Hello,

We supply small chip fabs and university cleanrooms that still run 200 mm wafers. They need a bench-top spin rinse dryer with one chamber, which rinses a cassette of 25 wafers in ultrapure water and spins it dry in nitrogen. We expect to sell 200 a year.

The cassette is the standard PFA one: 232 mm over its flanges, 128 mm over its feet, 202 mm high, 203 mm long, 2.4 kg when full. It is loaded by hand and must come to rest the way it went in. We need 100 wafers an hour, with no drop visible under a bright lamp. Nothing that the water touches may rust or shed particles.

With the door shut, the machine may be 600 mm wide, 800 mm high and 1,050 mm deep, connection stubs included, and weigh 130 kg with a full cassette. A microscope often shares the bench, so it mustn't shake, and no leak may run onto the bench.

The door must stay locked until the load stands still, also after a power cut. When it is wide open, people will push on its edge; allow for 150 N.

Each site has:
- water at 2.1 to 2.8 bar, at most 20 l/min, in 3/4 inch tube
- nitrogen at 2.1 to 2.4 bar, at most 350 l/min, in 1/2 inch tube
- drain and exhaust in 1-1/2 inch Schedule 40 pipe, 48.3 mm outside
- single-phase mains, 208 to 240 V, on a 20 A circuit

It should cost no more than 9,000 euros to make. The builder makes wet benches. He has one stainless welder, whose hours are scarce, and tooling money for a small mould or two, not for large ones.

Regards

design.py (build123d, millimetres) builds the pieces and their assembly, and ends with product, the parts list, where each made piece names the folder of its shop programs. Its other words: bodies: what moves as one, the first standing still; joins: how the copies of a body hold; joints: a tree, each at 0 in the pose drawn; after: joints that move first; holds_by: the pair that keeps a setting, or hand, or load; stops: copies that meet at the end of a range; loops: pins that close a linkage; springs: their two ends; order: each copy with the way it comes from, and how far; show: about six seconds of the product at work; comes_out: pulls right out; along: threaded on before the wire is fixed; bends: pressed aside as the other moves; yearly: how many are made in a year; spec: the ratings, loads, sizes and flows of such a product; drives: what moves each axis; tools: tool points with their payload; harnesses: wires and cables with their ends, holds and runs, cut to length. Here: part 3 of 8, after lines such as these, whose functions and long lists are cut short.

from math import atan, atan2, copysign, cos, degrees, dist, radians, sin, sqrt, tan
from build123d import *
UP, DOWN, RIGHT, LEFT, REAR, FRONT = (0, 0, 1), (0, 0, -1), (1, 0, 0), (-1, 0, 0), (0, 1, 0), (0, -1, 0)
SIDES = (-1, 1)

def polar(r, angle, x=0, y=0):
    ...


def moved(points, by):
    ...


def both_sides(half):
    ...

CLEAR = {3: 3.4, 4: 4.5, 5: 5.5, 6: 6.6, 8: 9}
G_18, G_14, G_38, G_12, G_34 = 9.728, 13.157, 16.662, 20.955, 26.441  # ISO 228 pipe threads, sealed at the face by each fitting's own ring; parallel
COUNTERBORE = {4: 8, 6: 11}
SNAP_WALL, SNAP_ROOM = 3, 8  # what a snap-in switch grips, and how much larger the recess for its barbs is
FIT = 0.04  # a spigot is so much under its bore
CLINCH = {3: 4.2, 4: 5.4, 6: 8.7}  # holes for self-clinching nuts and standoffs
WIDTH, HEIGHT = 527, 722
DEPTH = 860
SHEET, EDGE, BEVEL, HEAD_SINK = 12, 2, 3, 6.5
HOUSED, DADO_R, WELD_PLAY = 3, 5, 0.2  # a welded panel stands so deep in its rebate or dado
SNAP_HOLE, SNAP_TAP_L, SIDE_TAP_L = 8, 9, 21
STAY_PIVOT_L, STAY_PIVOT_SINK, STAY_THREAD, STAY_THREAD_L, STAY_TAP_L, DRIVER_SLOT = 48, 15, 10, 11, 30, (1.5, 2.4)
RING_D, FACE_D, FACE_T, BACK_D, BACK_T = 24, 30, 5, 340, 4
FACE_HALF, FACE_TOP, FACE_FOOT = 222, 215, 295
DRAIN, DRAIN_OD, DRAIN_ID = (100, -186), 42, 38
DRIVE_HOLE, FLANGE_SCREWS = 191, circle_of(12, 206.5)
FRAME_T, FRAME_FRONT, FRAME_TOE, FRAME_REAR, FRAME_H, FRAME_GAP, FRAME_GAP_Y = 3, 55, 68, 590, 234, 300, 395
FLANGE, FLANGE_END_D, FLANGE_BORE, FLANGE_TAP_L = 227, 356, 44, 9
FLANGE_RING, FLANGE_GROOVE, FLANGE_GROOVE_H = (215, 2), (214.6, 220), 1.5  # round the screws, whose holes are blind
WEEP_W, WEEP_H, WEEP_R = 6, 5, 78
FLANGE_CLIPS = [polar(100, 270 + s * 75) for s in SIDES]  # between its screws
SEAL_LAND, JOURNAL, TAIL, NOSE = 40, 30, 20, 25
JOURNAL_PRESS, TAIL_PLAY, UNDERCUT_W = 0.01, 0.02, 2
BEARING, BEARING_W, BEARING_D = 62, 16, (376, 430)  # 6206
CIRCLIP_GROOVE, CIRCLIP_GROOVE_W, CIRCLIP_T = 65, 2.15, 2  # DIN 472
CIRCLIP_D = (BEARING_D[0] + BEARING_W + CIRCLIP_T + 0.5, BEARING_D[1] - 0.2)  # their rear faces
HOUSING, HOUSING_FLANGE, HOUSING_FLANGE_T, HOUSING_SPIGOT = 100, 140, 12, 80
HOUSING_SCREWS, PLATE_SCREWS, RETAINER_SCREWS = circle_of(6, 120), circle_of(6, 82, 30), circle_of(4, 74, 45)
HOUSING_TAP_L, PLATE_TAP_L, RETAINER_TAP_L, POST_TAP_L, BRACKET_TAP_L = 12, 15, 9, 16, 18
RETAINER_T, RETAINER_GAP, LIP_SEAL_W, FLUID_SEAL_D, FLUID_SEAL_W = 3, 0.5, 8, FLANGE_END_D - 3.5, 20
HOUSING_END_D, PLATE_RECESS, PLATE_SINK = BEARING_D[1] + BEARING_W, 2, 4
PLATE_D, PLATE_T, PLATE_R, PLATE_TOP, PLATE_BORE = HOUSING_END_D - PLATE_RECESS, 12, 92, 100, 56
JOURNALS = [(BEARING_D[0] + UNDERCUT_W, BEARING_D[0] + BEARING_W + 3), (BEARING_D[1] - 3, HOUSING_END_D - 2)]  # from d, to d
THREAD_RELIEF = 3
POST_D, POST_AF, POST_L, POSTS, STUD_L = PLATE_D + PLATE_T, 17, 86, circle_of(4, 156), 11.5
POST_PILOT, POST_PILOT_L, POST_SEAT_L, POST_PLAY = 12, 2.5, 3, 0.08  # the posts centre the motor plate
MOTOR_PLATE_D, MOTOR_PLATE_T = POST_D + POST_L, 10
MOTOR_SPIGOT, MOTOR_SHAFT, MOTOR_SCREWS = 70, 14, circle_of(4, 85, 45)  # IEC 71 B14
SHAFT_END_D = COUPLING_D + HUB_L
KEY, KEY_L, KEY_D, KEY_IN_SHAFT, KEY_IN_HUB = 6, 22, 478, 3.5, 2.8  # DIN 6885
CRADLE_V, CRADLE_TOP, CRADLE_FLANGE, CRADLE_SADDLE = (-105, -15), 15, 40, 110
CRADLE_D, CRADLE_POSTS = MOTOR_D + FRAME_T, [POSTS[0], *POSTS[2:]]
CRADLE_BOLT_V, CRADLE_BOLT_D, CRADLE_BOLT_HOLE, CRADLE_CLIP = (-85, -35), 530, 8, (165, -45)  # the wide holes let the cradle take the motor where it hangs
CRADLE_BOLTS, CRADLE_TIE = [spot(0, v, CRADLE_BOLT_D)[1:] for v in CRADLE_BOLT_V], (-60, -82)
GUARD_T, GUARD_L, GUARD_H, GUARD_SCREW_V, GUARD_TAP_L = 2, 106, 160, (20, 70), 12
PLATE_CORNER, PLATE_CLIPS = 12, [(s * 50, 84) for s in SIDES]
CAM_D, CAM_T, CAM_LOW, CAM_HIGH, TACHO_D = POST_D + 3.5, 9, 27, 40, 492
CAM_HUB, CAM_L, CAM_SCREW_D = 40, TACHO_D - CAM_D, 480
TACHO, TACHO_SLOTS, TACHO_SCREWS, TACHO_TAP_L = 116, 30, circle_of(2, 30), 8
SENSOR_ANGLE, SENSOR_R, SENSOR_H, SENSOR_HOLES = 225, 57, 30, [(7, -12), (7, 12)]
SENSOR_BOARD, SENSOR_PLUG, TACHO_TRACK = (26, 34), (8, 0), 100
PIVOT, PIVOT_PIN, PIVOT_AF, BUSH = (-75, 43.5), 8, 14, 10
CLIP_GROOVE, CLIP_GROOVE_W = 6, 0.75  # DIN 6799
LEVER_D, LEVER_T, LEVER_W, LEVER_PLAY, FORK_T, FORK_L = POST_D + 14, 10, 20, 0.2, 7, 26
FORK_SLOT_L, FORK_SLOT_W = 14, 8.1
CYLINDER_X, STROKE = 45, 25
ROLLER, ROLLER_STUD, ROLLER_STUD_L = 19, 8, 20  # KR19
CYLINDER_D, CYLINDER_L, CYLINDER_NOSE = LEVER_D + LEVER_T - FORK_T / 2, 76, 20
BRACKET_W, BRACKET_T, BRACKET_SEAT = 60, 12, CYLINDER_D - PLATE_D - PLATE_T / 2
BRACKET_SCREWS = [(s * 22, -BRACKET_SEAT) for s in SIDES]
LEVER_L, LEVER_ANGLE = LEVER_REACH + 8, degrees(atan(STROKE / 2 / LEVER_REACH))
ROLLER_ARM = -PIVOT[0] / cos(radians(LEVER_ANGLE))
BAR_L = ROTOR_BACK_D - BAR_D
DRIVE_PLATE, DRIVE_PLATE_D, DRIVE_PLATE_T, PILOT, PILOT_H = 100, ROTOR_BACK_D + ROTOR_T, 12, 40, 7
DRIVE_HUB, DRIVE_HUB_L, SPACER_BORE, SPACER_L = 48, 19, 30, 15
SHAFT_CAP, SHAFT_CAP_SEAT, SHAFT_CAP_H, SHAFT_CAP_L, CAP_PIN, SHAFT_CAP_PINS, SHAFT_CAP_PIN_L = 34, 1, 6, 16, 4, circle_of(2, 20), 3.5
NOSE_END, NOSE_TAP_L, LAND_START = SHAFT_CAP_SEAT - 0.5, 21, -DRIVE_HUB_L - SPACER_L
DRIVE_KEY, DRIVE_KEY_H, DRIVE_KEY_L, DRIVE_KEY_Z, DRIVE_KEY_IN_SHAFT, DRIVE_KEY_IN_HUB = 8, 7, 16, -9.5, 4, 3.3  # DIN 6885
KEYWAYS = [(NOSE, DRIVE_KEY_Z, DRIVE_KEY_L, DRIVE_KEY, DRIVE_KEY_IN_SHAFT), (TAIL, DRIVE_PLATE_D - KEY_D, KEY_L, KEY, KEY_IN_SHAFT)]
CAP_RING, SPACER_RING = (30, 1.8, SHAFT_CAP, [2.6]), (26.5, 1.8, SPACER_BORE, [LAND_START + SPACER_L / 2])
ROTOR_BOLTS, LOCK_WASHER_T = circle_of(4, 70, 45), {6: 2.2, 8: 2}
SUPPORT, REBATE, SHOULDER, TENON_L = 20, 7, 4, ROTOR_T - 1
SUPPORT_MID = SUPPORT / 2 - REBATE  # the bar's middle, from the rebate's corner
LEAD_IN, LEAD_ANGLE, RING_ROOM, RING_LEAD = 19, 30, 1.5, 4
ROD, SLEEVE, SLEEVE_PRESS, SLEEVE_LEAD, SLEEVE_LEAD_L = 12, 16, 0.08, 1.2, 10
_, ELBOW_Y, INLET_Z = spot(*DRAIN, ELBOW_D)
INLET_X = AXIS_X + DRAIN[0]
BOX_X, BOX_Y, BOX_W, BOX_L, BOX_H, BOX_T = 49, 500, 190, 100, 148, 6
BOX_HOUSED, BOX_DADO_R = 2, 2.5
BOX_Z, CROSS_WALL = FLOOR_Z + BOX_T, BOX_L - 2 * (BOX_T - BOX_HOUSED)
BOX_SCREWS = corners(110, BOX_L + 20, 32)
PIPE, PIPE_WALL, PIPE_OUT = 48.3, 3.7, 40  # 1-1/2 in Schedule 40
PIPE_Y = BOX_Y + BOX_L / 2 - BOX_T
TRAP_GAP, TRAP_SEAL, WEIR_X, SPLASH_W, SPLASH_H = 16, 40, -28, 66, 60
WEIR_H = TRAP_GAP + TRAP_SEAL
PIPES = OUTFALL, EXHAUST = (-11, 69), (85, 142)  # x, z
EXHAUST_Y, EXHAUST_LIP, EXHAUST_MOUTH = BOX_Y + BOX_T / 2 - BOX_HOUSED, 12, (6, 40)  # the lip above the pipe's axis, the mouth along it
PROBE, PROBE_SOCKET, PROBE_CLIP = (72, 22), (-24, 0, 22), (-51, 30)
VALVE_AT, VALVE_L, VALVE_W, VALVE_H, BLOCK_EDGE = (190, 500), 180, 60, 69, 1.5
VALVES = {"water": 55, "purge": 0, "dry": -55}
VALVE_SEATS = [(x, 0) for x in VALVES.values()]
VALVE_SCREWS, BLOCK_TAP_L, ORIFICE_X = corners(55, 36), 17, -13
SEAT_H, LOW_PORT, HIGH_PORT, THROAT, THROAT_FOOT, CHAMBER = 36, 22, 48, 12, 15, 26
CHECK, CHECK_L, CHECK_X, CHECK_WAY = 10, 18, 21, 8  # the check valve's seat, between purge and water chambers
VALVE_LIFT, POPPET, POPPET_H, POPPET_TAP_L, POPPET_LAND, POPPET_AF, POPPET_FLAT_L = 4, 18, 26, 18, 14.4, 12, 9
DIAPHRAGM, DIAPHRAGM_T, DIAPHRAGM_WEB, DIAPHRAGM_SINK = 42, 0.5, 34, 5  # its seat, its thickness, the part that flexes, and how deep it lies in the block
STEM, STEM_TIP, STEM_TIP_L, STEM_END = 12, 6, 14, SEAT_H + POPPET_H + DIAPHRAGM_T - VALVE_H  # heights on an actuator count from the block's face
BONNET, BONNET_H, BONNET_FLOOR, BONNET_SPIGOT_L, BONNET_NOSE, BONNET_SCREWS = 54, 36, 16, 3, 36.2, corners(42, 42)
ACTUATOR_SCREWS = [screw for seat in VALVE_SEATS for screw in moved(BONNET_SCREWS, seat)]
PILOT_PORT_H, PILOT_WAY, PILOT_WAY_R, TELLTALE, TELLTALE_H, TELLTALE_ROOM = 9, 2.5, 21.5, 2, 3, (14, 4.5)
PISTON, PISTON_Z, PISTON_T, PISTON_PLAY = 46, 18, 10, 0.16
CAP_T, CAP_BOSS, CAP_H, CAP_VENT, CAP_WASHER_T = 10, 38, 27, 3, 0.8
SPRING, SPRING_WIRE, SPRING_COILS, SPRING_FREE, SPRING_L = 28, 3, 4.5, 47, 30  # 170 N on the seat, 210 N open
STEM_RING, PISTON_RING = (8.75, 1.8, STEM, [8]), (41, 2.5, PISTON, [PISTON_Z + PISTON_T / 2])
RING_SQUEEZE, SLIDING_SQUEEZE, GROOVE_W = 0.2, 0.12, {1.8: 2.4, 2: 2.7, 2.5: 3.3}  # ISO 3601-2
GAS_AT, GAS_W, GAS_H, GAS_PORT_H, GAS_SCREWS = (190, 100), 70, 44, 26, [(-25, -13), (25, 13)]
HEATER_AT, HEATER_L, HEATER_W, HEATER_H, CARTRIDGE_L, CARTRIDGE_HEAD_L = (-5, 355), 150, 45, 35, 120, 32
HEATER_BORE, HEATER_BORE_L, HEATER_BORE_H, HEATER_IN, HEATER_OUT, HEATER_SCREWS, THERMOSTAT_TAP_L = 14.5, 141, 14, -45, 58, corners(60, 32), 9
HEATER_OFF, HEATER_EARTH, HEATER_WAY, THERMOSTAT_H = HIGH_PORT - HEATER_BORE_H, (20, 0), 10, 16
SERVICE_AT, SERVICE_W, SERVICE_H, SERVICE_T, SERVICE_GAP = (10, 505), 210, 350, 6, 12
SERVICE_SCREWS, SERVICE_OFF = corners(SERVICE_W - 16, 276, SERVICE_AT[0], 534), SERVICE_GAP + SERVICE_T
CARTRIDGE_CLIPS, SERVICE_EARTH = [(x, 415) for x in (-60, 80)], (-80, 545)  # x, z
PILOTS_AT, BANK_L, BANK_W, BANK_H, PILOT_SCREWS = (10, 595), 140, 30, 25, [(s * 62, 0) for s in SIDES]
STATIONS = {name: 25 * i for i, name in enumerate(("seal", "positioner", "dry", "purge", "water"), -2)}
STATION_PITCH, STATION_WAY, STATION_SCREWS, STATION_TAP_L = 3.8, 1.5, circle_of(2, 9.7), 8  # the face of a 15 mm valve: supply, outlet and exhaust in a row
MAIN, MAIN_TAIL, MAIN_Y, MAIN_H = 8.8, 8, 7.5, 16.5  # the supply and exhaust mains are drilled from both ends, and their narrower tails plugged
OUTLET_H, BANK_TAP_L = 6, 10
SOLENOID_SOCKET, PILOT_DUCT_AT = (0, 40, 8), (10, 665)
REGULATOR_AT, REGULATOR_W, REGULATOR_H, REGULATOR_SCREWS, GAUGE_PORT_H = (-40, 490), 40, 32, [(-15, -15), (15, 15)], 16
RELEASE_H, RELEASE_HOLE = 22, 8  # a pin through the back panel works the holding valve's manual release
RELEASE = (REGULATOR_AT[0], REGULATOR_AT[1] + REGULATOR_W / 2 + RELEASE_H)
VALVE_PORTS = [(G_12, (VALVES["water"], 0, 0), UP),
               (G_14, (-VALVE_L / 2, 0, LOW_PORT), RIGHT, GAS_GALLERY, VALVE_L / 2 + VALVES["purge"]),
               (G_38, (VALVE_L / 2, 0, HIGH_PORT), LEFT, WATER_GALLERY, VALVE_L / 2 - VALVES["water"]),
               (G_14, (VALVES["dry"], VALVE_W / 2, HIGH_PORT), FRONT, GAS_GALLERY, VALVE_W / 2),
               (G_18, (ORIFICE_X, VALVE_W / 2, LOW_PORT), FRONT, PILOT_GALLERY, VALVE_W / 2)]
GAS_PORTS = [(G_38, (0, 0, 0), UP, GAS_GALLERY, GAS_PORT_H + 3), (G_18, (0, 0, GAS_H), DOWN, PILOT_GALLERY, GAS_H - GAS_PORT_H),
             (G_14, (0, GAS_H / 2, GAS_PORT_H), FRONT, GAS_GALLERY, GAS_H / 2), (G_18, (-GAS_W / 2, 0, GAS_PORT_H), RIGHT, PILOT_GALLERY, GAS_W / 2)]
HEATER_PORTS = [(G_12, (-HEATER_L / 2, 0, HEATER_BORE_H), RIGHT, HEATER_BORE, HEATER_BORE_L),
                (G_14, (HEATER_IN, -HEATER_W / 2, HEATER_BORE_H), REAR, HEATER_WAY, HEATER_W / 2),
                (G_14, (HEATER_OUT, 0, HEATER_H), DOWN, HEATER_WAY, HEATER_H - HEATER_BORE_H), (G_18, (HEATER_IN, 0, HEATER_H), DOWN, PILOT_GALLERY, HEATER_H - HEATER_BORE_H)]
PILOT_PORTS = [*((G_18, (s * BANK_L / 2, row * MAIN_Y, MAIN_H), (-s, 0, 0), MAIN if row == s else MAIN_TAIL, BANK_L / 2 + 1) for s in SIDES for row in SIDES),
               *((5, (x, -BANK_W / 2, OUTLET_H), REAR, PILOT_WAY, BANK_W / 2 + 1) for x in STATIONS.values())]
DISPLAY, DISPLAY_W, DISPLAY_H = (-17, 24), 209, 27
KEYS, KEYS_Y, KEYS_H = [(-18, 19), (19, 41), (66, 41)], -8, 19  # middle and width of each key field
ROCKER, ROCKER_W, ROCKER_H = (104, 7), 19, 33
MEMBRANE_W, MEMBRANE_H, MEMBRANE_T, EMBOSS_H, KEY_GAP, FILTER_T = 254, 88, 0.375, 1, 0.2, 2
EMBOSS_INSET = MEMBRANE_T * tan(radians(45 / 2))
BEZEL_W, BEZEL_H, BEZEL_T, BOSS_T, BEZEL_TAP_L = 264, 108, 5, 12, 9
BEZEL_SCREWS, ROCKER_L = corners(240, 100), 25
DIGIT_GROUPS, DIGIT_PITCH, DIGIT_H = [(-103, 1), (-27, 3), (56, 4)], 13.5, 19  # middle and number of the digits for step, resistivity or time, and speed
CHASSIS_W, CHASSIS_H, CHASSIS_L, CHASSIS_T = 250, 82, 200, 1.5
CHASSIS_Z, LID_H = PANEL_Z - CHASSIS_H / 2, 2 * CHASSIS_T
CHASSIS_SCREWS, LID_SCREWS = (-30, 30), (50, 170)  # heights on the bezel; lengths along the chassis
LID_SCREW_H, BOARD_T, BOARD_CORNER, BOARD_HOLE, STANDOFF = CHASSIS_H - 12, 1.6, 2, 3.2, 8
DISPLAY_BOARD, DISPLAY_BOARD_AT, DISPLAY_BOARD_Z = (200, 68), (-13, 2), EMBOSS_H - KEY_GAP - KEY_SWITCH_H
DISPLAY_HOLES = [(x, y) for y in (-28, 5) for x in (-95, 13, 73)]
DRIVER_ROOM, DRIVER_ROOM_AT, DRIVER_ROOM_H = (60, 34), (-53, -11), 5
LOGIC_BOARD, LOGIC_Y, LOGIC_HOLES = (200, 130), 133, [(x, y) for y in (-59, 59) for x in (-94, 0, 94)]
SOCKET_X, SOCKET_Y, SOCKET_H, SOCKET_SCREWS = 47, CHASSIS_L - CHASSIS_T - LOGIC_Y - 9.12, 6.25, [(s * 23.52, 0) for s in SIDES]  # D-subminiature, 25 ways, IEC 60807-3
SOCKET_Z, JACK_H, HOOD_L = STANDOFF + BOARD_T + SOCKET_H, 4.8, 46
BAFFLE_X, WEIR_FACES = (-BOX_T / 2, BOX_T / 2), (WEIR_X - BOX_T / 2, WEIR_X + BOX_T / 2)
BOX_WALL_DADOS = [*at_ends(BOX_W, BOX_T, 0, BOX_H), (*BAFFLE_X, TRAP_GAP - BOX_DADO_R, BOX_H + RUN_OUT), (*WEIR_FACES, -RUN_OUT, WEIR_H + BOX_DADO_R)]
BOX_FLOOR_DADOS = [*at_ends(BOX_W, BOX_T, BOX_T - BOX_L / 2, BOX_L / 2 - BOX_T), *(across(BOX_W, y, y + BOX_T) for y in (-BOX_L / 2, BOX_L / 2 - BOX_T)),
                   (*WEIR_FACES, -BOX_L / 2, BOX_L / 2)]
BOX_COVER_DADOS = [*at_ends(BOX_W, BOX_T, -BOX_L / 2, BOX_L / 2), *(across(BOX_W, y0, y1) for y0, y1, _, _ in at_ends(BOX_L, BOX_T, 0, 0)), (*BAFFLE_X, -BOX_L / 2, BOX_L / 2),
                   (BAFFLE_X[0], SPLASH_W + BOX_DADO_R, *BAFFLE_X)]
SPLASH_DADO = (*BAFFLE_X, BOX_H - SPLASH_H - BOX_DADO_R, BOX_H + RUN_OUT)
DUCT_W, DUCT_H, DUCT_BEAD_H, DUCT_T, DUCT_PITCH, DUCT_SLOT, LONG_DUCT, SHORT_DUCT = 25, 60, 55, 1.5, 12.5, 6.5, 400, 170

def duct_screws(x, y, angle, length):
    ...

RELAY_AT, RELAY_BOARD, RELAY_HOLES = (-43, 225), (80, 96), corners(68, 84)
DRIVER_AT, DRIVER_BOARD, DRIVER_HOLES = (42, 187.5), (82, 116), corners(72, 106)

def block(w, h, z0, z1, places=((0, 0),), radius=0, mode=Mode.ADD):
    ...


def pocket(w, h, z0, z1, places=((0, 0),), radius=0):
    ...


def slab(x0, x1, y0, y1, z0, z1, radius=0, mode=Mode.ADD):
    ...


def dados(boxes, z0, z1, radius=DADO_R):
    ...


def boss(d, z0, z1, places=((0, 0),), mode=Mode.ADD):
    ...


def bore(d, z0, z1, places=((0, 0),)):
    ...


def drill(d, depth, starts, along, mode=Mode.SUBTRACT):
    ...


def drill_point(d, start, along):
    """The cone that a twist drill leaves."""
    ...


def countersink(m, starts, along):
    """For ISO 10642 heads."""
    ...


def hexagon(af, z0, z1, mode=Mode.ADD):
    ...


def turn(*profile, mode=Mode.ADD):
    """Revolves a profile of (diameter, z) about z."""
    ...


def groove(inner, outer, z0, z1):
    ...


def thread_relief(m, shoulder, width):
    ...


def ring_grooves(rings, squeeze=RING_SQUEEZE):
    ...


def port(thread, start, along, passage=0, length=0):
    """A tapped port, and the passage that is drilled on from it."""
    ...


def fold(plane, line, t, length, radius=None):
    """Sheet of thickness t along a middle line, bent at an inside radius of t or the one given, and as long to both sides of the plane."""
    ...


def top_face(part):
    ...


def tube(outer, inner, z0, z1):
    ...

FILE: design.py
def make_cassette_support():
    """The origin lies in its rebate's corner. Its tenons stand in the mortises of plate and ring; a cone leads the cassette's corner in."""
    tenon, middle = SUPPORT - SHOULDER, SUPPORT_MID - SHOULDER / 2
    with BuildPart() as p:
        block(SUPPORT, SUPPORT, -BAR_L, 0, [(SUPPORT_MID, SUPPORT_MID)])
        chamfer(p.edges().filter_by(Axis.Z).sort_by(Axis((0, 0, 0), (1, 1, 0)))[-1], SHOULDER)
        block(tenon, tenon, -BAR_L - TENON_L, TENON_L, [(middle, middle)])
        with Locations((-REBATE / 2, -REBATE / 2, TENON_L)):
            CounterSinkHole(1, LEAD_IN / 2, TENON_L, 2 * LEAD_ANGLE)
        pocket(SUPPORT, SUPPORT, -BAR_L - TENON_L, TENON_L, [(-SUPPORT / 2, -SUPPORT / 2)])
    return p.part


def make_retaining_rod():
    with BuildPart() as p:
        boss(ROD + SLEEVE_PRESS, -BAR_L, 0)
        chamfer(p.edges().filter_by(GeomType.CIRCLE), 0.5)
        bore(6, -16, 0)
        bore(6, -BAR_L, 16 - BAR_L)
    return p.part


def make_rod_sleeve():
    """Both ends are coned to lie behind the ring's edge, so that no wafer meets a square end."""
    front, rear, tip = -1, 1 - BAR_L, SLEEVE - 2 * SLEEVE_LEAD
    with BuildPart() as p:
        turn((ROD, front), (tip, front), (SLEEVE, front - SLEEVE_LEAD_L), (SLEEVE, rear + SLEEVE_LEAD_L), (tip, rear), (ROD, rear))
    return p.part


# ---- Spindle
def make_drive_plate():
    pilot, keyway = PILOT - FIT, NOSE / 2 + DRIVE_KEY_IN_HUB
    with BuildPart() as p:
        turn((SHAFT_CAP + 1, PILOT_H), (pilot - 2, PILOT_H), (pilot, PILOT_H - 1), (pilot, 0), (DRIVE_PLATE, 0), (DRIVE_PLATE, 1 - DRIVE_PLATE_T),
             (DRIVE_PLATE - 2, -DRIVE_PLATE_T), (DRIVE_HUB, -DRIVE_PLATE_T), (DRIVE_HUB, 1 - DRIVE_HUB_L), (DRIVE_HUB - 2, -DRIVE_HUB_L), (NOSE + 2, -DRIVE_HUB_L),
             (NOSE, 1 - DRIVE_HUB_L), (NOSE, SHAFT_CAP_SEAT), (SHAFT_CAP, SHAFT_CAP_SEAT), (SHAFT_CAP, PILOT_H - 1.5))
        pocket(DRIVE_KEY, keyway, -DRIVE_HUB_L, SHAFT_CAP_SEAT, [(0, -keyway / 2)])
        bore(8, -DRIVE_PLATE_T, 0, ROTOR_BOLTS)
    return p.part


def make_shaft_spacer():
    """Hardened and ground: the bowl seal runs on it, and both are renewed together."""
    with BuildPart() as p:
        turn((SPACER_BORE, 0), (SEAL_LAND - 1.6, 0), (SEAL_LAND, -2), (SEAL_LAND, -SPACER_L), (SPACER_BORE + 1.6, -SPACER_L), (SPACER_BORE, 2 - SPACER_L))
    return p.part


def make_shaft_cap():
    """Clamps drive plate and spacer to the shaft's shoulder, and keeps the water from key and thread."""
    rim = SHAFT_CAP - 0.1
    with BuildPart() as p:
        turn((0, SHAFT_CAP_H), (rim, SHAFT_CAP_H), (rim, 0.5), (rim - 1, 0), (10, 0), (10, 1 - SHAFT_CAP_L), (8, -SHAFT_CAP_L), (0, -SHAFT_CAP_L))
        thread_relief(10, 0, -THREAD_RELIEF)
        ring_grooves(CAP_RING)
        bore(CAP_PIN, SHAFT_CAP_H - SHAFT_CAP_PIN_L, SHAFT_CAP_H, SHAFT_CAP_PINS)  # for a pin spanner
    return p.part


def make_rotor_shaft():
    """z = 0 at the drive plate's face; M30 x 1.5 behind the bearings. Its steel is magnetic, and closes the flux of the fluid seal."""
    shoulder, tail, end = [DRIVE_PLATE_D - d for d in (BEARING_D[0], CAM_D, SHAFT_END_D)]
    (front, waist), (rear, relief) = [[DRIVE_PLATE_D - d for d in journal] for journal in JOURNALS]
    nose, neck, seat, stub = NOSE - FIT / 2, SPACER_BORE - FIT / 2, JOURNAL + JOURNAL_PRESS, TAIL - TAIL_PLAY
    with BuildPart() as p:
        turn((0, NOSE_END), (nose - 1, NOSE_END), (nose, NOSE_END - 0.5), (nose, -DRIVE_HUB_L - 1), (neck - 1, -DRIVE_HUB_L - 1), (neck, -DRIVE_HUB_L - 1.5), (neck, LAND_START),
             (SEAL_LAND - 1, LAND_START), (SEAL_LAND, LAND_START - 0.5), (SEAL_LAND, shoulder + 3), (SEAL_LAND - 2, shoulder),
             (seat, shoulder), (seat, waist), (JOURNAL - 0.6, waist - 1), (JOURNAL - 0.6, rear + 1), (seat, rear), (seat, relief), (JOURNAL, relief), (JOURNAL, tail + 1),
             (JOURNAL - 2, tail), (stub, tail), (stub, end + 1), (stub - 2, end), (0, end))
        groove(JOURNAL - 0.6, JOURNAL + 1, front, shoulder)
        thread_relief(JOURNAL, relief, -THREAD_RELIEF)
        ring_grooves(SPACER_RING)
        bore(10, NOSE_END - NOSE_TAP_L, NOSE_END)
        for d, z, length, width, deep in KEYWAYS:
            with BuildSketch(Plane.XZ.offset(d / 2)):
                with Locations((0, z)):
                    SlotOverall(length, width, rotation=90)
            extrude(amount=-deep, mode=Mode.SUBTRACT)
    return p.part


def make_drive_flange():
    """What passes the lip seal runs down the weep channel into the tray, and never reaches the bearings."""
    end, recess = BACK_D - FLANGE_END_D, BACK_D - FLUID_SEAL_D
    with BuildPart() as p:
        turn((BEARING + 1, 0), (DRIVE_HOLE - 1.2, 0), (DRIVE_HOLE - 0.2, -0.5), (DRIVE_HOLE - 0.2, -BACK_T), (FLANGE, -BACK_T), (FLANGE, end + 1), (FLANGE - 2, end),
             (HOUSING_SPIGOT + 1, end), (HOUSING_SPIGOT, end + 0.5), (HOUSING_SPIGOT, recess), (FLANGE_BORE, recess), (FLANGE_BORE, -LIP_SEAL_W),
             (BEARING, -LIP_SEAL_W), (BEARING, -1))
        groove(*FLANGE_GROOVE, -BACK_T - FLANGE_GROOVE_H, -BACK_T)
        with BuildSketch(Plane.XY.offset(end)):
            SlotCenterPoint((0, -WEEP_R / 2), (0, -WEEP_R), WEEP_W)
        extrude(amount=WEEP_H, mode=Mode.SUBTRACT)
        bore(4, -BACK_T - FLANGE_TAP_L, -BACK_T, FLANGE_SCREWS)
        bore(3, -RETAINER_TAP_L, 0, RETAINER_SCREWS)
        bore(6, end, end + HOUSING_TAP_L, HOUSING_SCREWS)
        bore(4, end, end + FLANGE_TAP_L, FLANGE_CLIPS)
    return p.part


def make_seal_retainer():
    """Its narrow gap shields the lip from the bowl; the notch lets the water out."""
    with BuildPart() as p:
        boss(86, 0, RETAINER_T)
        bore(SEAL_LAND + 2 * RETAINER_GAP, 0, RETAINER_T)
        slab(-2, 2, 3 - BEARING / 2, 0, 0, RETAINER_T, 1.5, Mode.SUBTRACT)
        bore(CLEAR[3], 0, RETAINER_T, RETAINER_SCREWS)
    return p.part

def make_bearing_housing():
    """One bore takes seal and bearings. The rear bearing lies between circlip and positioner plate; the front one floats under its wave washer."""
    end, spigot, barrel = FLANGE_END_D - HOUSING_END_D, HOUSING_SPIGOT - FIT, HOUSING - FIT
    with BuildPart() as p:
        turn((BEARING + 2, 3), (spigot - 1, 3), (spigot, 2.5), (spigot, 0), (HOUSING_FLANGE - 2, 0), (HOUSING_FLANGE, -1), (HOUSING_FLANGE, -HOUSING_FLANGE_T),
             (barrel + 4, -HOUSING_FLANGE_T), (barrel, -HOUSING_FLANGE_T - 2), (barrel, end + 0.5), (barrel - 1, end), (BEARING + 2, end), (BEARING, end + 1), (BEARING, 2))
        for d in CIRCLIP_D:
            groove(BEARING, CIRCLIP_GROOVE, FLANGE_END_D - d, FLANGE_END_D - d + CIRCLIP_GROOVE_W)
        bore(CLEAR[6], -HOUSING_FLANGE_T, 0, HOUSING_SCREWS)
        bore(6, end, end + PLATE_TAP_L, PLATE_SCREWS)
    return p.part


def make_bearing_spacer():
    with BuildPart() as p:
        boss(38, BEARING_D[0] + BEARING_W - BEARING_D[1], 0)
        bore(JOURNAL + 0.2, BEARING_D[0] + BEARING_W - BEARING_D[1], 0)
        chamfer(p.edges().filter_by(GeomType.CIRCLE), 0.5)
    return p.part


def make_positioner_plate():
    with BuildPart() as p:
        with BuildSketch() as s:
            Circle(PLATE_R)
            Rectangle(2 * PLATE_R, PLATE_TOP, align=(Align.CENTER, Align.MIN))
            fillet(s.vertices().group_by(Axis.Y)[-1], PLATE_CORNER)
        extrude(amount=-PLATE_T)
        bore(PLATE_BORE, -PLATE_T, 0)
        bore(HOUSING, -PLATE_RECESS, 0)
        bore(CLEAR[6], -PLATE_T, 0, PLATE_SCREWS)
        bore(COUNTERBORE[6], -PLATE_T, PLATE_SINK - PLATE_T, PLATE_SCREWS)
        bore(10, -PLATE_T, 0, POSTS)
        bore(8, -PLATE_T, 0, [PIVOT])
        bore(3, -PLATE_T, 0, [polar(t, SENSOR_ANGLE + 90, *polar(SENSOR_R + r, SENSOR_ANGLE)) for r, t in SENSOR_HOLES])
        drill(5, BRACKET_TAP_L, [(CYLINDER_X + x, PLATE_TOP, -PLATE_T / 2) for x, _ in BRACKET_SCREWS], FRONT)
        bore(4, -PLATE_T, 0, PLATE_CLIPS)
        for side in SIDES:
            drill(4, GUARD_TAP_L, [(side * PLATE_R, v, -PLATE_T / 2) for v in GUARD_SCREW_V], (-side, 0, 0))
    return p.part


def make_motor_post():
    pilot, tip = POST_PILOT - POST_PLAY, -POST_L - POST_PILOT_L
    with BuildPart() as p:
        hexagon(POST_AF, -POST_L, 0)
        turn((0, STUD_L), (8, STUD_L), (10, STUD_L - 1), (10, 0), (0, 0))
        thread_relief(10, 0, 2.5)
        turn((0, -POST_L), (pilot, -POST_L), (pilot, tip + 0.5), (pilot - 1, tip), (0, tip))
        bore(8, tip, POST_TAP_L - POST_L)
    return p.part


def make_motor_plate():
    with BuildPart() as p:
        with BuildSketch():
            RectangleRounded(136, 136, 13, rotation=45)
        extrude(amount=-MOTOR_PLATE_T)
        bore(MOTOR_SPIGOT, -MOTOR_PLATE_T, 0)
        chamfer(p.faces().sort_by(Axis.Z)[0].inner_wires()[0].edges(), 0.5)
        bore(CLEAR[8], -MOTOR_PLATE_T, 0, POSTS)
        bore(POST_PILOT, -POST_SEAT_L, 0, POSTS)
        bore(CLEAR[6], -MOTOR_PLATE_T, 0, MOTOR_SCREWS)
    return p.part


def make_motor_cradle():
    """Carries the motor's weight to both cheeks of the frame, and closes the frame at the rear."""
    t, half, (foot, shoulder) = FRAME_T, FACE_HALF - FRAME_T / 2, CRADLE_V
    with BuildPart() as p:
        fold(Plane.XZ.offset(-(foot + shoulder) / 2), [(-half, CRADLE_FLANGE), (-half, t / 2), (half, t / 2), (half, CRADLE_FLANGE)], t, shoulder - foot)
        with BuildSketch():
            Polygon(*both_sides([(PLATE_R + CRADLE_TOP - shoulder, shoulder), (PLATE_R, CRADLE_TOP)]), align=None)
        extrude(amount=t)
        with BuildSketch():
            SlotCenterPoint((0, CRADLE_TOP), (0, 0), CRADLE_SADDLE)
        extrude(amount=t, mode=Mode.SUBTRACT)
        bore(CLEAR[8], 0, t, CRADLE_POSTS)
        bore(4, 0, t, [CRADLE_CLIP, CRADLE_TIE])
        drill(CLINCH[6], WIDTH, [(-WIDTH / 2, v, CRADLE_D - CRADLE_BOLT_D) for v in CRADLE_BOLT_V], RIGHT)
    return p.part


def make_drive_guard():
    """Keeps hands and drips off cam, disc and coupling. Its roof lies in z = 0, its front edge in y = 0."""
    t, half = GUARD_T, PLATE_R + GUARD_T / 2
    with BuildPart() as p:
        fold(Plane.XZ.offset(GUARD_L / 2), [(-half, GUARD_H), (-half, t / 2), (half, t / 2), (half, GUARD_H)], t, GUARD_L, PLATE_CORNER)
        pocket(BRACKET_W + 2, GUARD_L, 0, t, [(CYLINDER_X, 0)], 3)
        drill(CLEAR[4], WIDTH, [(-WIDTH / 2, -PLATE_T / 2, PLATE_TOP + t - v) for v in GUARD_SCREW_V], RIGHT)
    return p.part


# ---- Rotor positioner
def make_stop_cam():
    """A heart cam: the roller drives it from either side, with 1.2 to 1.4 N m, into the notch where the rotor stands upright.
    Seals and brushes drag with 0.35 to 0.5 N m, and the empty rotor's weight with 0.2."""
    seat = polar(ROLLER_ARM, -LEVER_ANGLE, *PIVOT)[1] - ROLLER / 2
    with BuildPart() as p:
        with BuildSketch():
            with BuildLine():
                for way in SIDES:
                    flank = [polar(CAM_LOW + (CAM_HIGH - CAM_LOW) * a / 180, 90 + way * a) for a in range(0, 181, 30)]
                    for i in (0, 2, 4):
                        ThreePointArc(*flank[i:i + 3])
            make_face()
            with Locations((0, seat + 10)):
                Circle(10, mode=Mode.SUBTRACT)
        extrude(amount=CAM_T, dir=DOWN)
        turn((0, 0), (CAM_HUB, 0), (CAM_HUB, 0.5 - CAM_L), (CAM_HUB - 1, -CAM_L), (0, -CAM_L))
        turn((0, 0), (TAIL + 2, 0), (TAIL, -1), (TAIL, -CAM_L), (0, -CAM_L), mode=Mode.SUBTRACT)
        pocket(KEY, TAIL / 2 + KEY_IN_HUB, -CAM_L, 0, [(0, -(TAIL / 2 + KEY_IN_HUB) / 2)])
        drill(5, CAM_HUB / 2, [(0, 0, CAM_D - CAM_SCREW_D)], FRONT)
        bore(3, -CAM_L, TACHO_TAP_L - CAM_L, TACHO_SCREWS)
    return p.part


def make_tachometer_disc():
    with BuildPart() as p:
        with BuildSketch():
            Circle(TACHO / 2)
            with PolarLocations(TACHO_TRACK / 2, TACHO_SLOTS):
                SlotOverall(11, 5, mode=Mode.SUBTRACT)
        extrude(amount=-1)
        bore(TAIL + 0.3, -1, 0)
        bore(CLEAR[3], -1, 0, TACHO_SCREWS)
    return p.part


def make_stop_lever():
    with BuildPart() as p:
        with BuildSketch() as s:
            Circle(LEVER_W / 2)
            Rectangle(LEVER_L, LEVER_W, align=(Align.MIN, Align.CENTER))
            with Locations((LEVER_L, 0)):
                SlotOverall(2 * FORK_SLOT_L, FORK_SLOT_W, mode=Mode.SUBTRACT)
            fillet(s.vertices().group_by(Axis.X)[-1], 1.5)
        extrude(amount=-LEVER_T)
        pocket(2 * FORK_L, LEVER_W, FORK_T - LEVER_T, 0, [(LEVER_L, 0)])
        for d, x in ((BUSH, 0), (ROLLER_STUD, ROLLER_ARM)):
            with Locations((x, 0)):
                CounterSinkHole(d / 2, d / 2 + 0.5, counter_sink_angle=90)
    return p.part


def make_lever_pivot():
    pin, collar = PIVOT_PIN - FIT, POST_D - LEVER_D
    clip = collar - LEVER_T - LEVER_PLAY
    with BuildPart() as p:
        turn((0, STUD_L), (6, STUD_L), (8, STUD_L - 1), (8, 0), (pin, 0), (pin, clip - 2.5), (pin - 1, clip - 3), (0, clip - 3))
        hexagon(PIVOT_AF, collar, 0)
        thread_relief(8, 0, 2)
        groove(CLIP_GROOVE, PIVOT_PIN, clip - CLIP_GROOVE_W, clip)
    return p.part


def make_cylinder_bracket():
    front, rear = BRACKET_SEAT + PLATE_T / 2, 16.5
    with BuildPart() as p:
        block(BRACKET_W, front + rear, 0, BRACKET_T, [(0, (rear - front) / 2)])
        bore(CYLINDER_NOSE, 0, BRACKET_T)
        bore(CLEAR[5], 0, BRACKET_T, BRACKET_SCREWS)
    return p.part


# ---- Drain
def drain_wall(inner, d, pipes):
    """inner: 1 or -1, the side on which end walls, baffle and weir stand."""
    with BuildPart() as p:
        slab(-BOX_W / 2, BOX_W / 2, -BOX_HOUSED, BOX_H + BOX_HOUSED, -BOX_T / 2, BOX_T / 2)
        dados(BOX_WALL_DADOS, inner * BOX_T / 2, inner * (BOX_T / 2 - BOX_HOUSED), BOX_DADO_R)
        bore(d + WELD_PLAY, -BOX_T, BOX_T, [(x - BOX_X, z - BOX_Z) for x, z in pipes])
    return p.part


def make_drain_inlet_wall():
    return drain_wall(-1, DRAIN_OD, [(INLET_X, INLET_Z)])


def make_drain_outlet_wall():
    return drain_wall(1, PIPE, PIPES)


def cross_wall(foot, top=BOX_H + BOX_HOUSED, boxes=()):
    with BuildPart() as p:
        slab(-CROSS_WALL / 2, CROSS_WALL / 2, foot, top, -BOX_T / 2, BOX_T / 2)
        dados(boxes, BOX_T / 2 - BOX_HOUSED, BOX_T / 2, BOX_DADO_R)
    return p.part


def make_drain_end_wall():
    return cross_wall(-BOX_HOUSED)


def make_trap_baffle():
    return cross_wall(TRAP_GAP, boxes=[SPLASH_DADO])


def make_trap_weir():
    return cross_wall(-BOX_HOUSED, WEIR_H)


def make_splash_baffle():
    """Shuts the end of the exhaust pipe against the bowl's drain. The gas goes round it and rises to the pipe's mouth, and leaves its spray behind."""
    with BuildPart() as p:
        slab(BAFFLE_X[1] - BOX_HOUSED, SPLASH_W, BOX_H - SPLASH_H, BOX_H + BOX_HOUSED, -BOX_T / 2, BOX_T / 2)
        bore(PIPE + WELD_PLAY, -BOX_T / 2, BOX_HOUSED - BOX_T / 2, moved([EXHAUST], (-BOX_X, -BOX_Z)))
    return p.part


def make_drain_floor():
    with BuildPart() as p:
        block(BOX_W, BOX_L + 36, 0, BOX_T, radius=6)
        dados(BOX_FLOOR_DADOS, BOX_T - BOX_HOUSED, BOX_T, BOX_DADO_R)
        bore(CLEAR[5], 0, BOX_T, BOX_SCREWS)
    return p.part


def make_drain_cover():
    with BuildPart() as p:
        block(BOX_W, BOX_L, 0, SHEET)
        dados(BOX_COVER_DADOS, 0, BOX_HOUSED, BOX_DADO_R)
        bore(G_34, 0, SHEET, [PROBE])
        bore(4, SHEET - SNAP_TAP_L, SHEET, [PROBE_CLIP])
    return p.part


def make_drain_spigot():
    return tube(DRAIN_OD, DRAIN_OD - 6, 0, 30)


def make_outlet_pipe():
    return tube(PIPE, PIPE - 2 * PIPE_WALL, 0, DEPTH + PIPE_OUT - PIPE_Y)


def make_exhaust_pipe():
    """Inside the box it is open only on top."""
    with BuildPart() as p:
        add(tube(PIPE, PIPE - 2 * PIPE_WALL, 0, DEPTH + PIPE_OUT - EXHAUST_Y))
        slab(-PIPE / 2, PIPE / 2, EXHAUST_LIP, PIPE, *EXHAUST_MOUTH, mode=Mode.SUBTRACT)
    return p.part


# ---- Valves, gas and heat
def make_valve_block():
    """Water and nitrogen come in under the seats. The purge gas reaches the rinse outlet through the check valve and the water chamber."""
    step = VALVE_H - DIAPHRAGM_SINK
    with BuildPart() as p:
        block(VALVE_L, VALVE_W, 0, VALVE_H)
        chamfer(top_face(p).edges(), BLOCK_EDGE)
        bore(DIAPHRAGM, step, VALVE_H, VALVE_SEATS)
        with Locations(*[(x, y, step) for x, y in VALVE_SEATS]):
            CounterSinkHole(CHAMBER / 2, DIAPHRAGM_WEB / 2, step - SEAT_H, 90)
        bore(4, VALVE_H - BLOCK_TAP_L, VALVE_H, ACTUATOR_SCREWS)
        bore(THROAT, THROAT_FOOT, SEAT_H, VALVE_SEATS)
        for each in VALVE_PORTS:
            port(*each)
        drill(CHECK, VALVES["water"] - CHECK_X, [(CHECK_X, 0, HIGH_PORT)], RIGHT)
        drill_point(CHECK, (CHECK_X, 0, HIGH_PORT), LEFT)
        drill(CHECK_WAY, CHECK_X - VALVES["purge"], [(CHECK_X, 0, HIGH_PORT)], LEFT)
        bore(6, 0, BLOCK_TAP_L, VALVE_SCREWS)
    return p.part


def make_valve_diaphragm():
    """Parts the chamber from all that slides. Its hub is clamped between poppet and stem, and is dished by half the lift to either side."""
    rim, hub = -DIAPHRAGM_SINK, STEM_END - DIAPHRAGM_T
    wet = [(STEM_TIP, hub), (STEM, hub), (DIAPHRAGM_WEB, rim), (DIAPHRAGM - 0.2, rim)]
    with BuildPart() as p:
        turn(*wet, *moved(wet[::-1], (0, DIAPHRAGM_T)))
    return p.part


def make_valve_bonnet():
    """Gland and cylinder in one, held square by four screws. Its nose and O-ring press the diaphragm's rim into the block, and its cone backs the open diaphragm.
    Pilot gas enters under the piston; the telltale hole vents the diaphragm's back, and shows a leak of it or of the stem's O-ring."""
    spigot, nose, (room, room_h) = DIAPHRAGM - 0.1, DIAPHRAGM_T - DIAPHRAGM_SINK, TELLTALE_ROOM
    with BuildPart() as p:
        block(BONNET, BONNET, 0, BONNET_H)
        turn((0, 0), (spigot, 0), (spigot, -BONNET_SPIGOT_L), (BONNET_NOSE, -BONNET_SPIGOT_L), (BONNET_NOSE, nose), (0, nose))
        turn((0, nose), (DIAPHRAGM_WEB, nose), (room, STEM_END + VALVE_LIFT), (room, room_h), (STEM, room_h), (STEM, BONNET_FLOOR - 1.5), (STEM + 1.2, BONNET_FLOOR),
             (PISTON, BONNET_FLOOR), (PISTON, BONNET_H - 2), (PISTON + 1.6, BONNET_H), (0, BONNET_H), mode=Mode.SUBTRACT)
        bore(CLEAR[4], 0, BONNET_H, BONNET_SCREWS)
        port(5, (0, BONNET / 2, PILOT_PORT_H), FRONT)
        bore(PILOT_WAY, PILOT_PORT_H, BONNET_FLOOR, [(0, PILOT_WAY_R)])
        drill(TELLTALE, BONNET / 2, [(0, 0, TELLTALE_H)], FRONT)
    return p.part


def make_valve_piston():
    """2.1 bar lifts it with 325 N. The spring's 170 N shut it against 125 N of water on the diaphragm, and its rings, which drag with 15 N on a film of PFPE grease."""
    stem, head, top, tip = STEM - PISTON_PLAY / 2, PISTON - PISTON_PLAY, PISTON_Z + PISTON_T, STEM_END - STEM_TIP_L
    guide, (slot_w, slot_h) = SPRING - 2 * SPRING_WIRE - 0.6, DRIVER_SLOT
    with BuildPart() as p:
        turn((0, tip), (STEM_TIP - 1.6, tip), (STEM_TIP, tip + 0.8), (STEM_TIP, STEM_END), (stem - 1, STEM_END), (stem, STEM_END + 0.5), (stem, PISTON_Z), (head - 1, PISTON_Z),
             (head, PISTON_Z + 0.5), (head, top), (guide, top), (guide, top + 3), (guide - 2, top + 4), (0, top + 4))
        thread_relief(STEM_TIP, STEM_END, -2)
        ring_grooves(STEM_RING, SLIDING_SQUEEZE)
        ring_grooves(PISTON_RING, SLIDING_SQUEEZE)
        pocket(SPRING, slot_w, top + 4 - slot_h, top + 4)  # holds it while the poppet is tightened
    return p.part


def make_valve_spring():
    return tube(SPRING, SPRING - 2 * SPRING_WIRE, 0, SPRING_L)


def make_valve_cap():
    """z = 0 on the bonnet's rim. The spigot stops the piston at full lift."""
    stop, seat, spigot = PISTON_Z + PISTON_T + VALVE_LIFT - BONNET_H, PISTON_Z + PISTON_T + SPRING_L - BONNET_H, PISTON - PISTON_PLAY
    with BuildPart() as p:
        block(BONNET, BONNET, 0, CAP_T)
        turn((0, CAP_H), (CAP_BOSS - 4, CAP_H), (CAP_BOSS, CAP_H - 2), (CAP_BOSS, 0), (spigot, 0), (spigot, stop + 0.5), (spigot - 1, stop), (0, stop))
        bore(SPRING + 2, stop, seat)
        bore(CAP_VENT, seat, CAP_H)
        bore(CLEAR[4], 0, CAP_T, BONNET_SCREWS)
    return p.part


def make_valve_poppet():
    """Its narrow land bears on the seat with 2.7 N/mm2 against the water."""
    with BuildPart() as p:
        turn((0, -3), (THROAT - 7, -3), (THROAT - 1, 0), (POPPET_LAND, 0), (POPPET, 1), (POPPET, 5), (POPPET - 4, 8), (POPPET - 4, POPPET_H - 1.5),
             (STEM - 1, POPPET_H), (0, POPPET_H))
        bore(STEM_TIP, POPPET_H - POPPET_TAP_L, POPPET_H)
        pocket(POPPET, POPPET - POPPET_AF, POPPET_H - POPPET_FLAT_L, POPPET_H, [(0, s * POPPET / 2) for s in SIDES])  # spanner flats
    return p.part


def make_gas_block():
    with BuildPart() as p:
        block(GAS_W, GAS_H, 0, GAS_H)
        chamfer(top_face(p).edges(), BLOCK_EDGE)
        for each in GAS_PORTS:
            port(*each)
        bore(6, 0, BLOCK_TAP_L, GAS_SCREWS)
    return p.part


def make_heater_manifold():
    """Nitrogen enters near the cartridge's root, scours its sheath in a gap of 0.9, and leaves at its tip. Only flowing gas raises the 0.6 bar that shut the flow switch."""
    with BuildPart() as p:
        block(HEATER_L, HEATER_W, 0, HEATER_H)
        for each in HEATER_PORTS:
            port(*each)
        drill_point(HEATER_BORE, (HEATER_BORE_L - HEATER_L / 2, 0, HEATER_BORE_H), RIGHT)
        bore(4, HEATER_H - THERMOSTAT_TAP_L, HEATER_H, [(0, 0), HEATER_EARTH])
        bore(CLEAR[5], 0, HEATER_H, HEATER_SCREWS)
    return p.part


def make_pilot_manifold():
    """Each solenoid joins its outlet to the supply main when it is on, and to the exhaust main when it is off."""
    with BuildPart() as p:
        block(BANK_L, BANK_W, 0, BANK_H)
        for each in PILOT_PORTS:
            port(*each)
        for x in STATIONS.values():
            bore(STATION_WAY, MAIN_H, BANK_H, [(x, s * STATION_PITCH) for s in SIDES])
            bore(2, OUTLET_H, BANK_H, [(x, 0)])
            bore(3, BANK_H - STATION_TAP_L, BANK_H, moved(STATION_SCREWS, (x, 0)))
        bore(4, 0, BANK_TAP_L, PILOT_SCREWS)
    return p.part


def make_service_plate():
    """Pilots, regulator and heater are piped on it at the bench; it also shields the back panel from the heat."""
    with BuildPart() as p:
        block(SERVICE_W, SERVICE_H, 0, SERVICE_T, [SERVICE_AT], 8)
        pocket(80, 100, 0, SERVICE_T, [(50, 505)], 15)
        bore(CLEAR[4], 0, SERVICE_T, SERVICE_SCREWS + moved(PILOT_SCREWS, PILOTS_AT))
        bore(5, 0, SERVICE_T, moved(HEATER_SCREWS, HEATER_AT))
        bore(RELEASE_HOLE, 0, SERVICE_T, [RELEASE])
        bore(4, 0, SERVICE_T, moved(REGULATOR_SCREWS, REGULATOR_AT) + duct_screws(*PILOT_DUCT_AT, 0, SHORT_DUCT) + CARTRIDGE_CLIPS + [SERVICE_EARTH])
    return p.part


# ---- Controller
def make_bezel():
    back, seat, (board_w, board_h) = -BEZEL_T - BOSS_T, DISPLAY_BOARD_Z, DISPLAY_BOARD
    with BuildPart() as p:
        block(BEZEL_W, BEZEL_H, -BEZEL_T, 0, radius=3)
        block(CHASSIS_W - 2 * CHASSIS_T, CHASSIS_H - 2 * CHASSIS_T, back, -BEZEL_T, radius=3)
        pocket(board_w + 2, board_h + 2, back, seat, [DISPLAY_BOARD_AT], 4)
        pocket(*DRIVER_ROOM, seat, seat + DRIVER_ROOM_H, moved([DRIVER_ROOM_AT], DISPLAY_BOARD_AT), 4)
        pocket(DISPLAY_W + 0.4, DISPLAY_H + 0.4, MEMBRANE_T - FILTER_T, 0, [DISPLAY], 5.2)
        for x, digits in DIGIT_GROUPS:
            pocket(digits * DIGIT_PITCH + 4, DIGIT_H + 3, seat, 0, [(x, DISPLAY[1])], 4)
        for x, w in KEYS:
            pocket(w - 1, KEYS_H - 1, seat, 0, [(x, KEYS_Y)], 4)
        pocket(ROCKER_W, ROCKER_H, back, 0, [ROCKER], 2.5)
        pocket(ROCKER_W + SNAP_ROOM, ROCKER_H + SNAP_ROOM, back, -SNAP_WALL, [ROCKER], 6)
        bore(CLEAR[3], -BEZEL_T, 0, BEZEL_SCREWS)
        countersink(3, [(x, y, 0) for x, y in BEZEL_SCREWS], DOWN)
        bore(3, seat, seat + BEZEL_TAP_L, moved(DISPLAY_HOLES, DISPLAY_BOARD_AT))
        for s in SIDES:
            drill(3, BEZEL_TAP_L - 1, [(s * (CHASSIS_W / 2 - CHASSIS_T), y, back + BOSS_T / 2) for y in CHASSIS_SCREWS], (-s, 0, 0))
    return p.part


def key_fields(z, inset=0, mode=Mode.ADD):
    with BuildSketch(Plane.XY.offset(z)) as s:
        for x, w in KEYS:
            with Locations((x, KEYS_Y)):
                RectangleRounded(w - 2 * inset, KEYS_H - 2 * inset, 4 - inset)
    extrude(s.sketch, EMBOSS_H, taper=45, mode=mode)


def make_membrane_panel():
    with BuildPart() as p:
        block(MEMBRANE_W, MEMBRANE_H, 0, MEMBRANE_T, radius=3)
        key_fields(MEMBRANE_T)
        key_fields(0, EMBOSS_INSET, Mode.SUBTRACT)
        pocket(DISPLAY_W + 0.4, DISPLAY_H + 0.4, 0, MEMBRANE_T, [DISPLAY], 5.2)
        pocket(ROCKER_W + 5, ROCKER_H + 5, 0, MEMBRANE_T, [ROCKER], 2.5)
    return p.part

def make_display_window():
    with BuildPart() as p:
        block(DISPLAY_W, DISPLAY_H, -FILTER_T, 0, radius=5)
    return p.part


def d_shell(w, h, radius):
    with BuildSketch(mode=Mode.PRIVATE) as s:
        Trapezoid(w, h, 80, rotation=180)
        fillet(s.vertices(), radius)
    return s.sketch


def make_controller_chassis():
    t, half = CHASSIS_T, (CHASSIS_W - CHASSIS_T) / 2
    flat = CHASSIS_L - 2 * t
    with BuildPart() as p:
        fold(Plane.XZ.offset(-flat / 2), [(-half, CHASSIS_H), (-half, t / 2), (half, t / 2), (half, CHASSIS_H)], t, flat)
        fold(Plane.YZ, [(0, t / 2), (CHASSIS_L - t / 2, t / 2), (CHASSIS_L - t / 2, CHASSIS_H)], t, CHASSIS_W - 6 * t)
        bore(CLINCH[3], 0, t, moved(LOGIC_HOLES, (0, LOGIC_Y)))
        drill(CLEAR[3], CHASSIS_W, [(-CHASSIS_W / 2, BOSS_T / 2, CHASSIS_H / 2 + z) for z in CHASSIS_SCREWS], RIGHT)
        drill(CLINCH[3], CHASSIS_W, [(-CHASSIS_W / 2, y, LID_SCREW_H) for y in LID_SCREWS], RIGHT)
        with BuildSketch(Plane((SOCKET_X, CHASSIS_L, SOCKET_Z), RIGHT, FRONT)):
            add(d_shell(43, 11.4, 2.5))
            SlotCenterToCenter(2 * SOCKET_SCREWS[1][0], 3.2)
        extrude(amount=t, mode=Mode.SUBTRACT)
    return p.part


def make_controller_lid():
    t, half = CHASSIS_T, (CHASSIS_W + CHASSIS_T) / 2
    top, start = CHASSIS_H + LID_H - t / 2, BOSS_T + 2
    with BuildPart() as p:
        fold(Plane.XZ.offset(-(CHASSIS_L + start) / 2), [(-half, LID_SCREW_H - 7), (-half, top), (half, top), (half, LID_SCREW_H - 7)], t, CHASSIS_L - start)
        drill(CLEAR[3], 2 * CHASSIS_W, [(-CHASSIS_W, y, LID_SCREW_H) for y in LID_SCREWS], RIGHT)
        pocket(4, 80, top - t, top + t, [(x, LOGIC_Y) for x in range(-60, 61, 12)], 1.5)
    return p.part


def board(size, holes):
    with BuildPart() as p:
        block(*size, 0, BOARD_T, radius=BOARD_CORNER)
        bore(BOARD_HOLE, 0, BOARD_T, holes)
    return p.part


def make_display_board():
    return board(DISPLAY_BOARD, DISPLAY_HOLES)


def make_logic_board():
    return board(LOGIC_BOARD, LOGIC_HOLES + moved(SOCKET_SCREWS, (SOCKET_X, SOCKET_Y)))


def make_relay_board():
    return board(RELAY_BOARD, RELAY_HOLES)


def make_driver_board():
    return board(DRIVER_BOARD, DRIVER_HOLES)


def make_tachometer_board():
    return board(SENSOR_BOARD, SENSOR_HOLES)
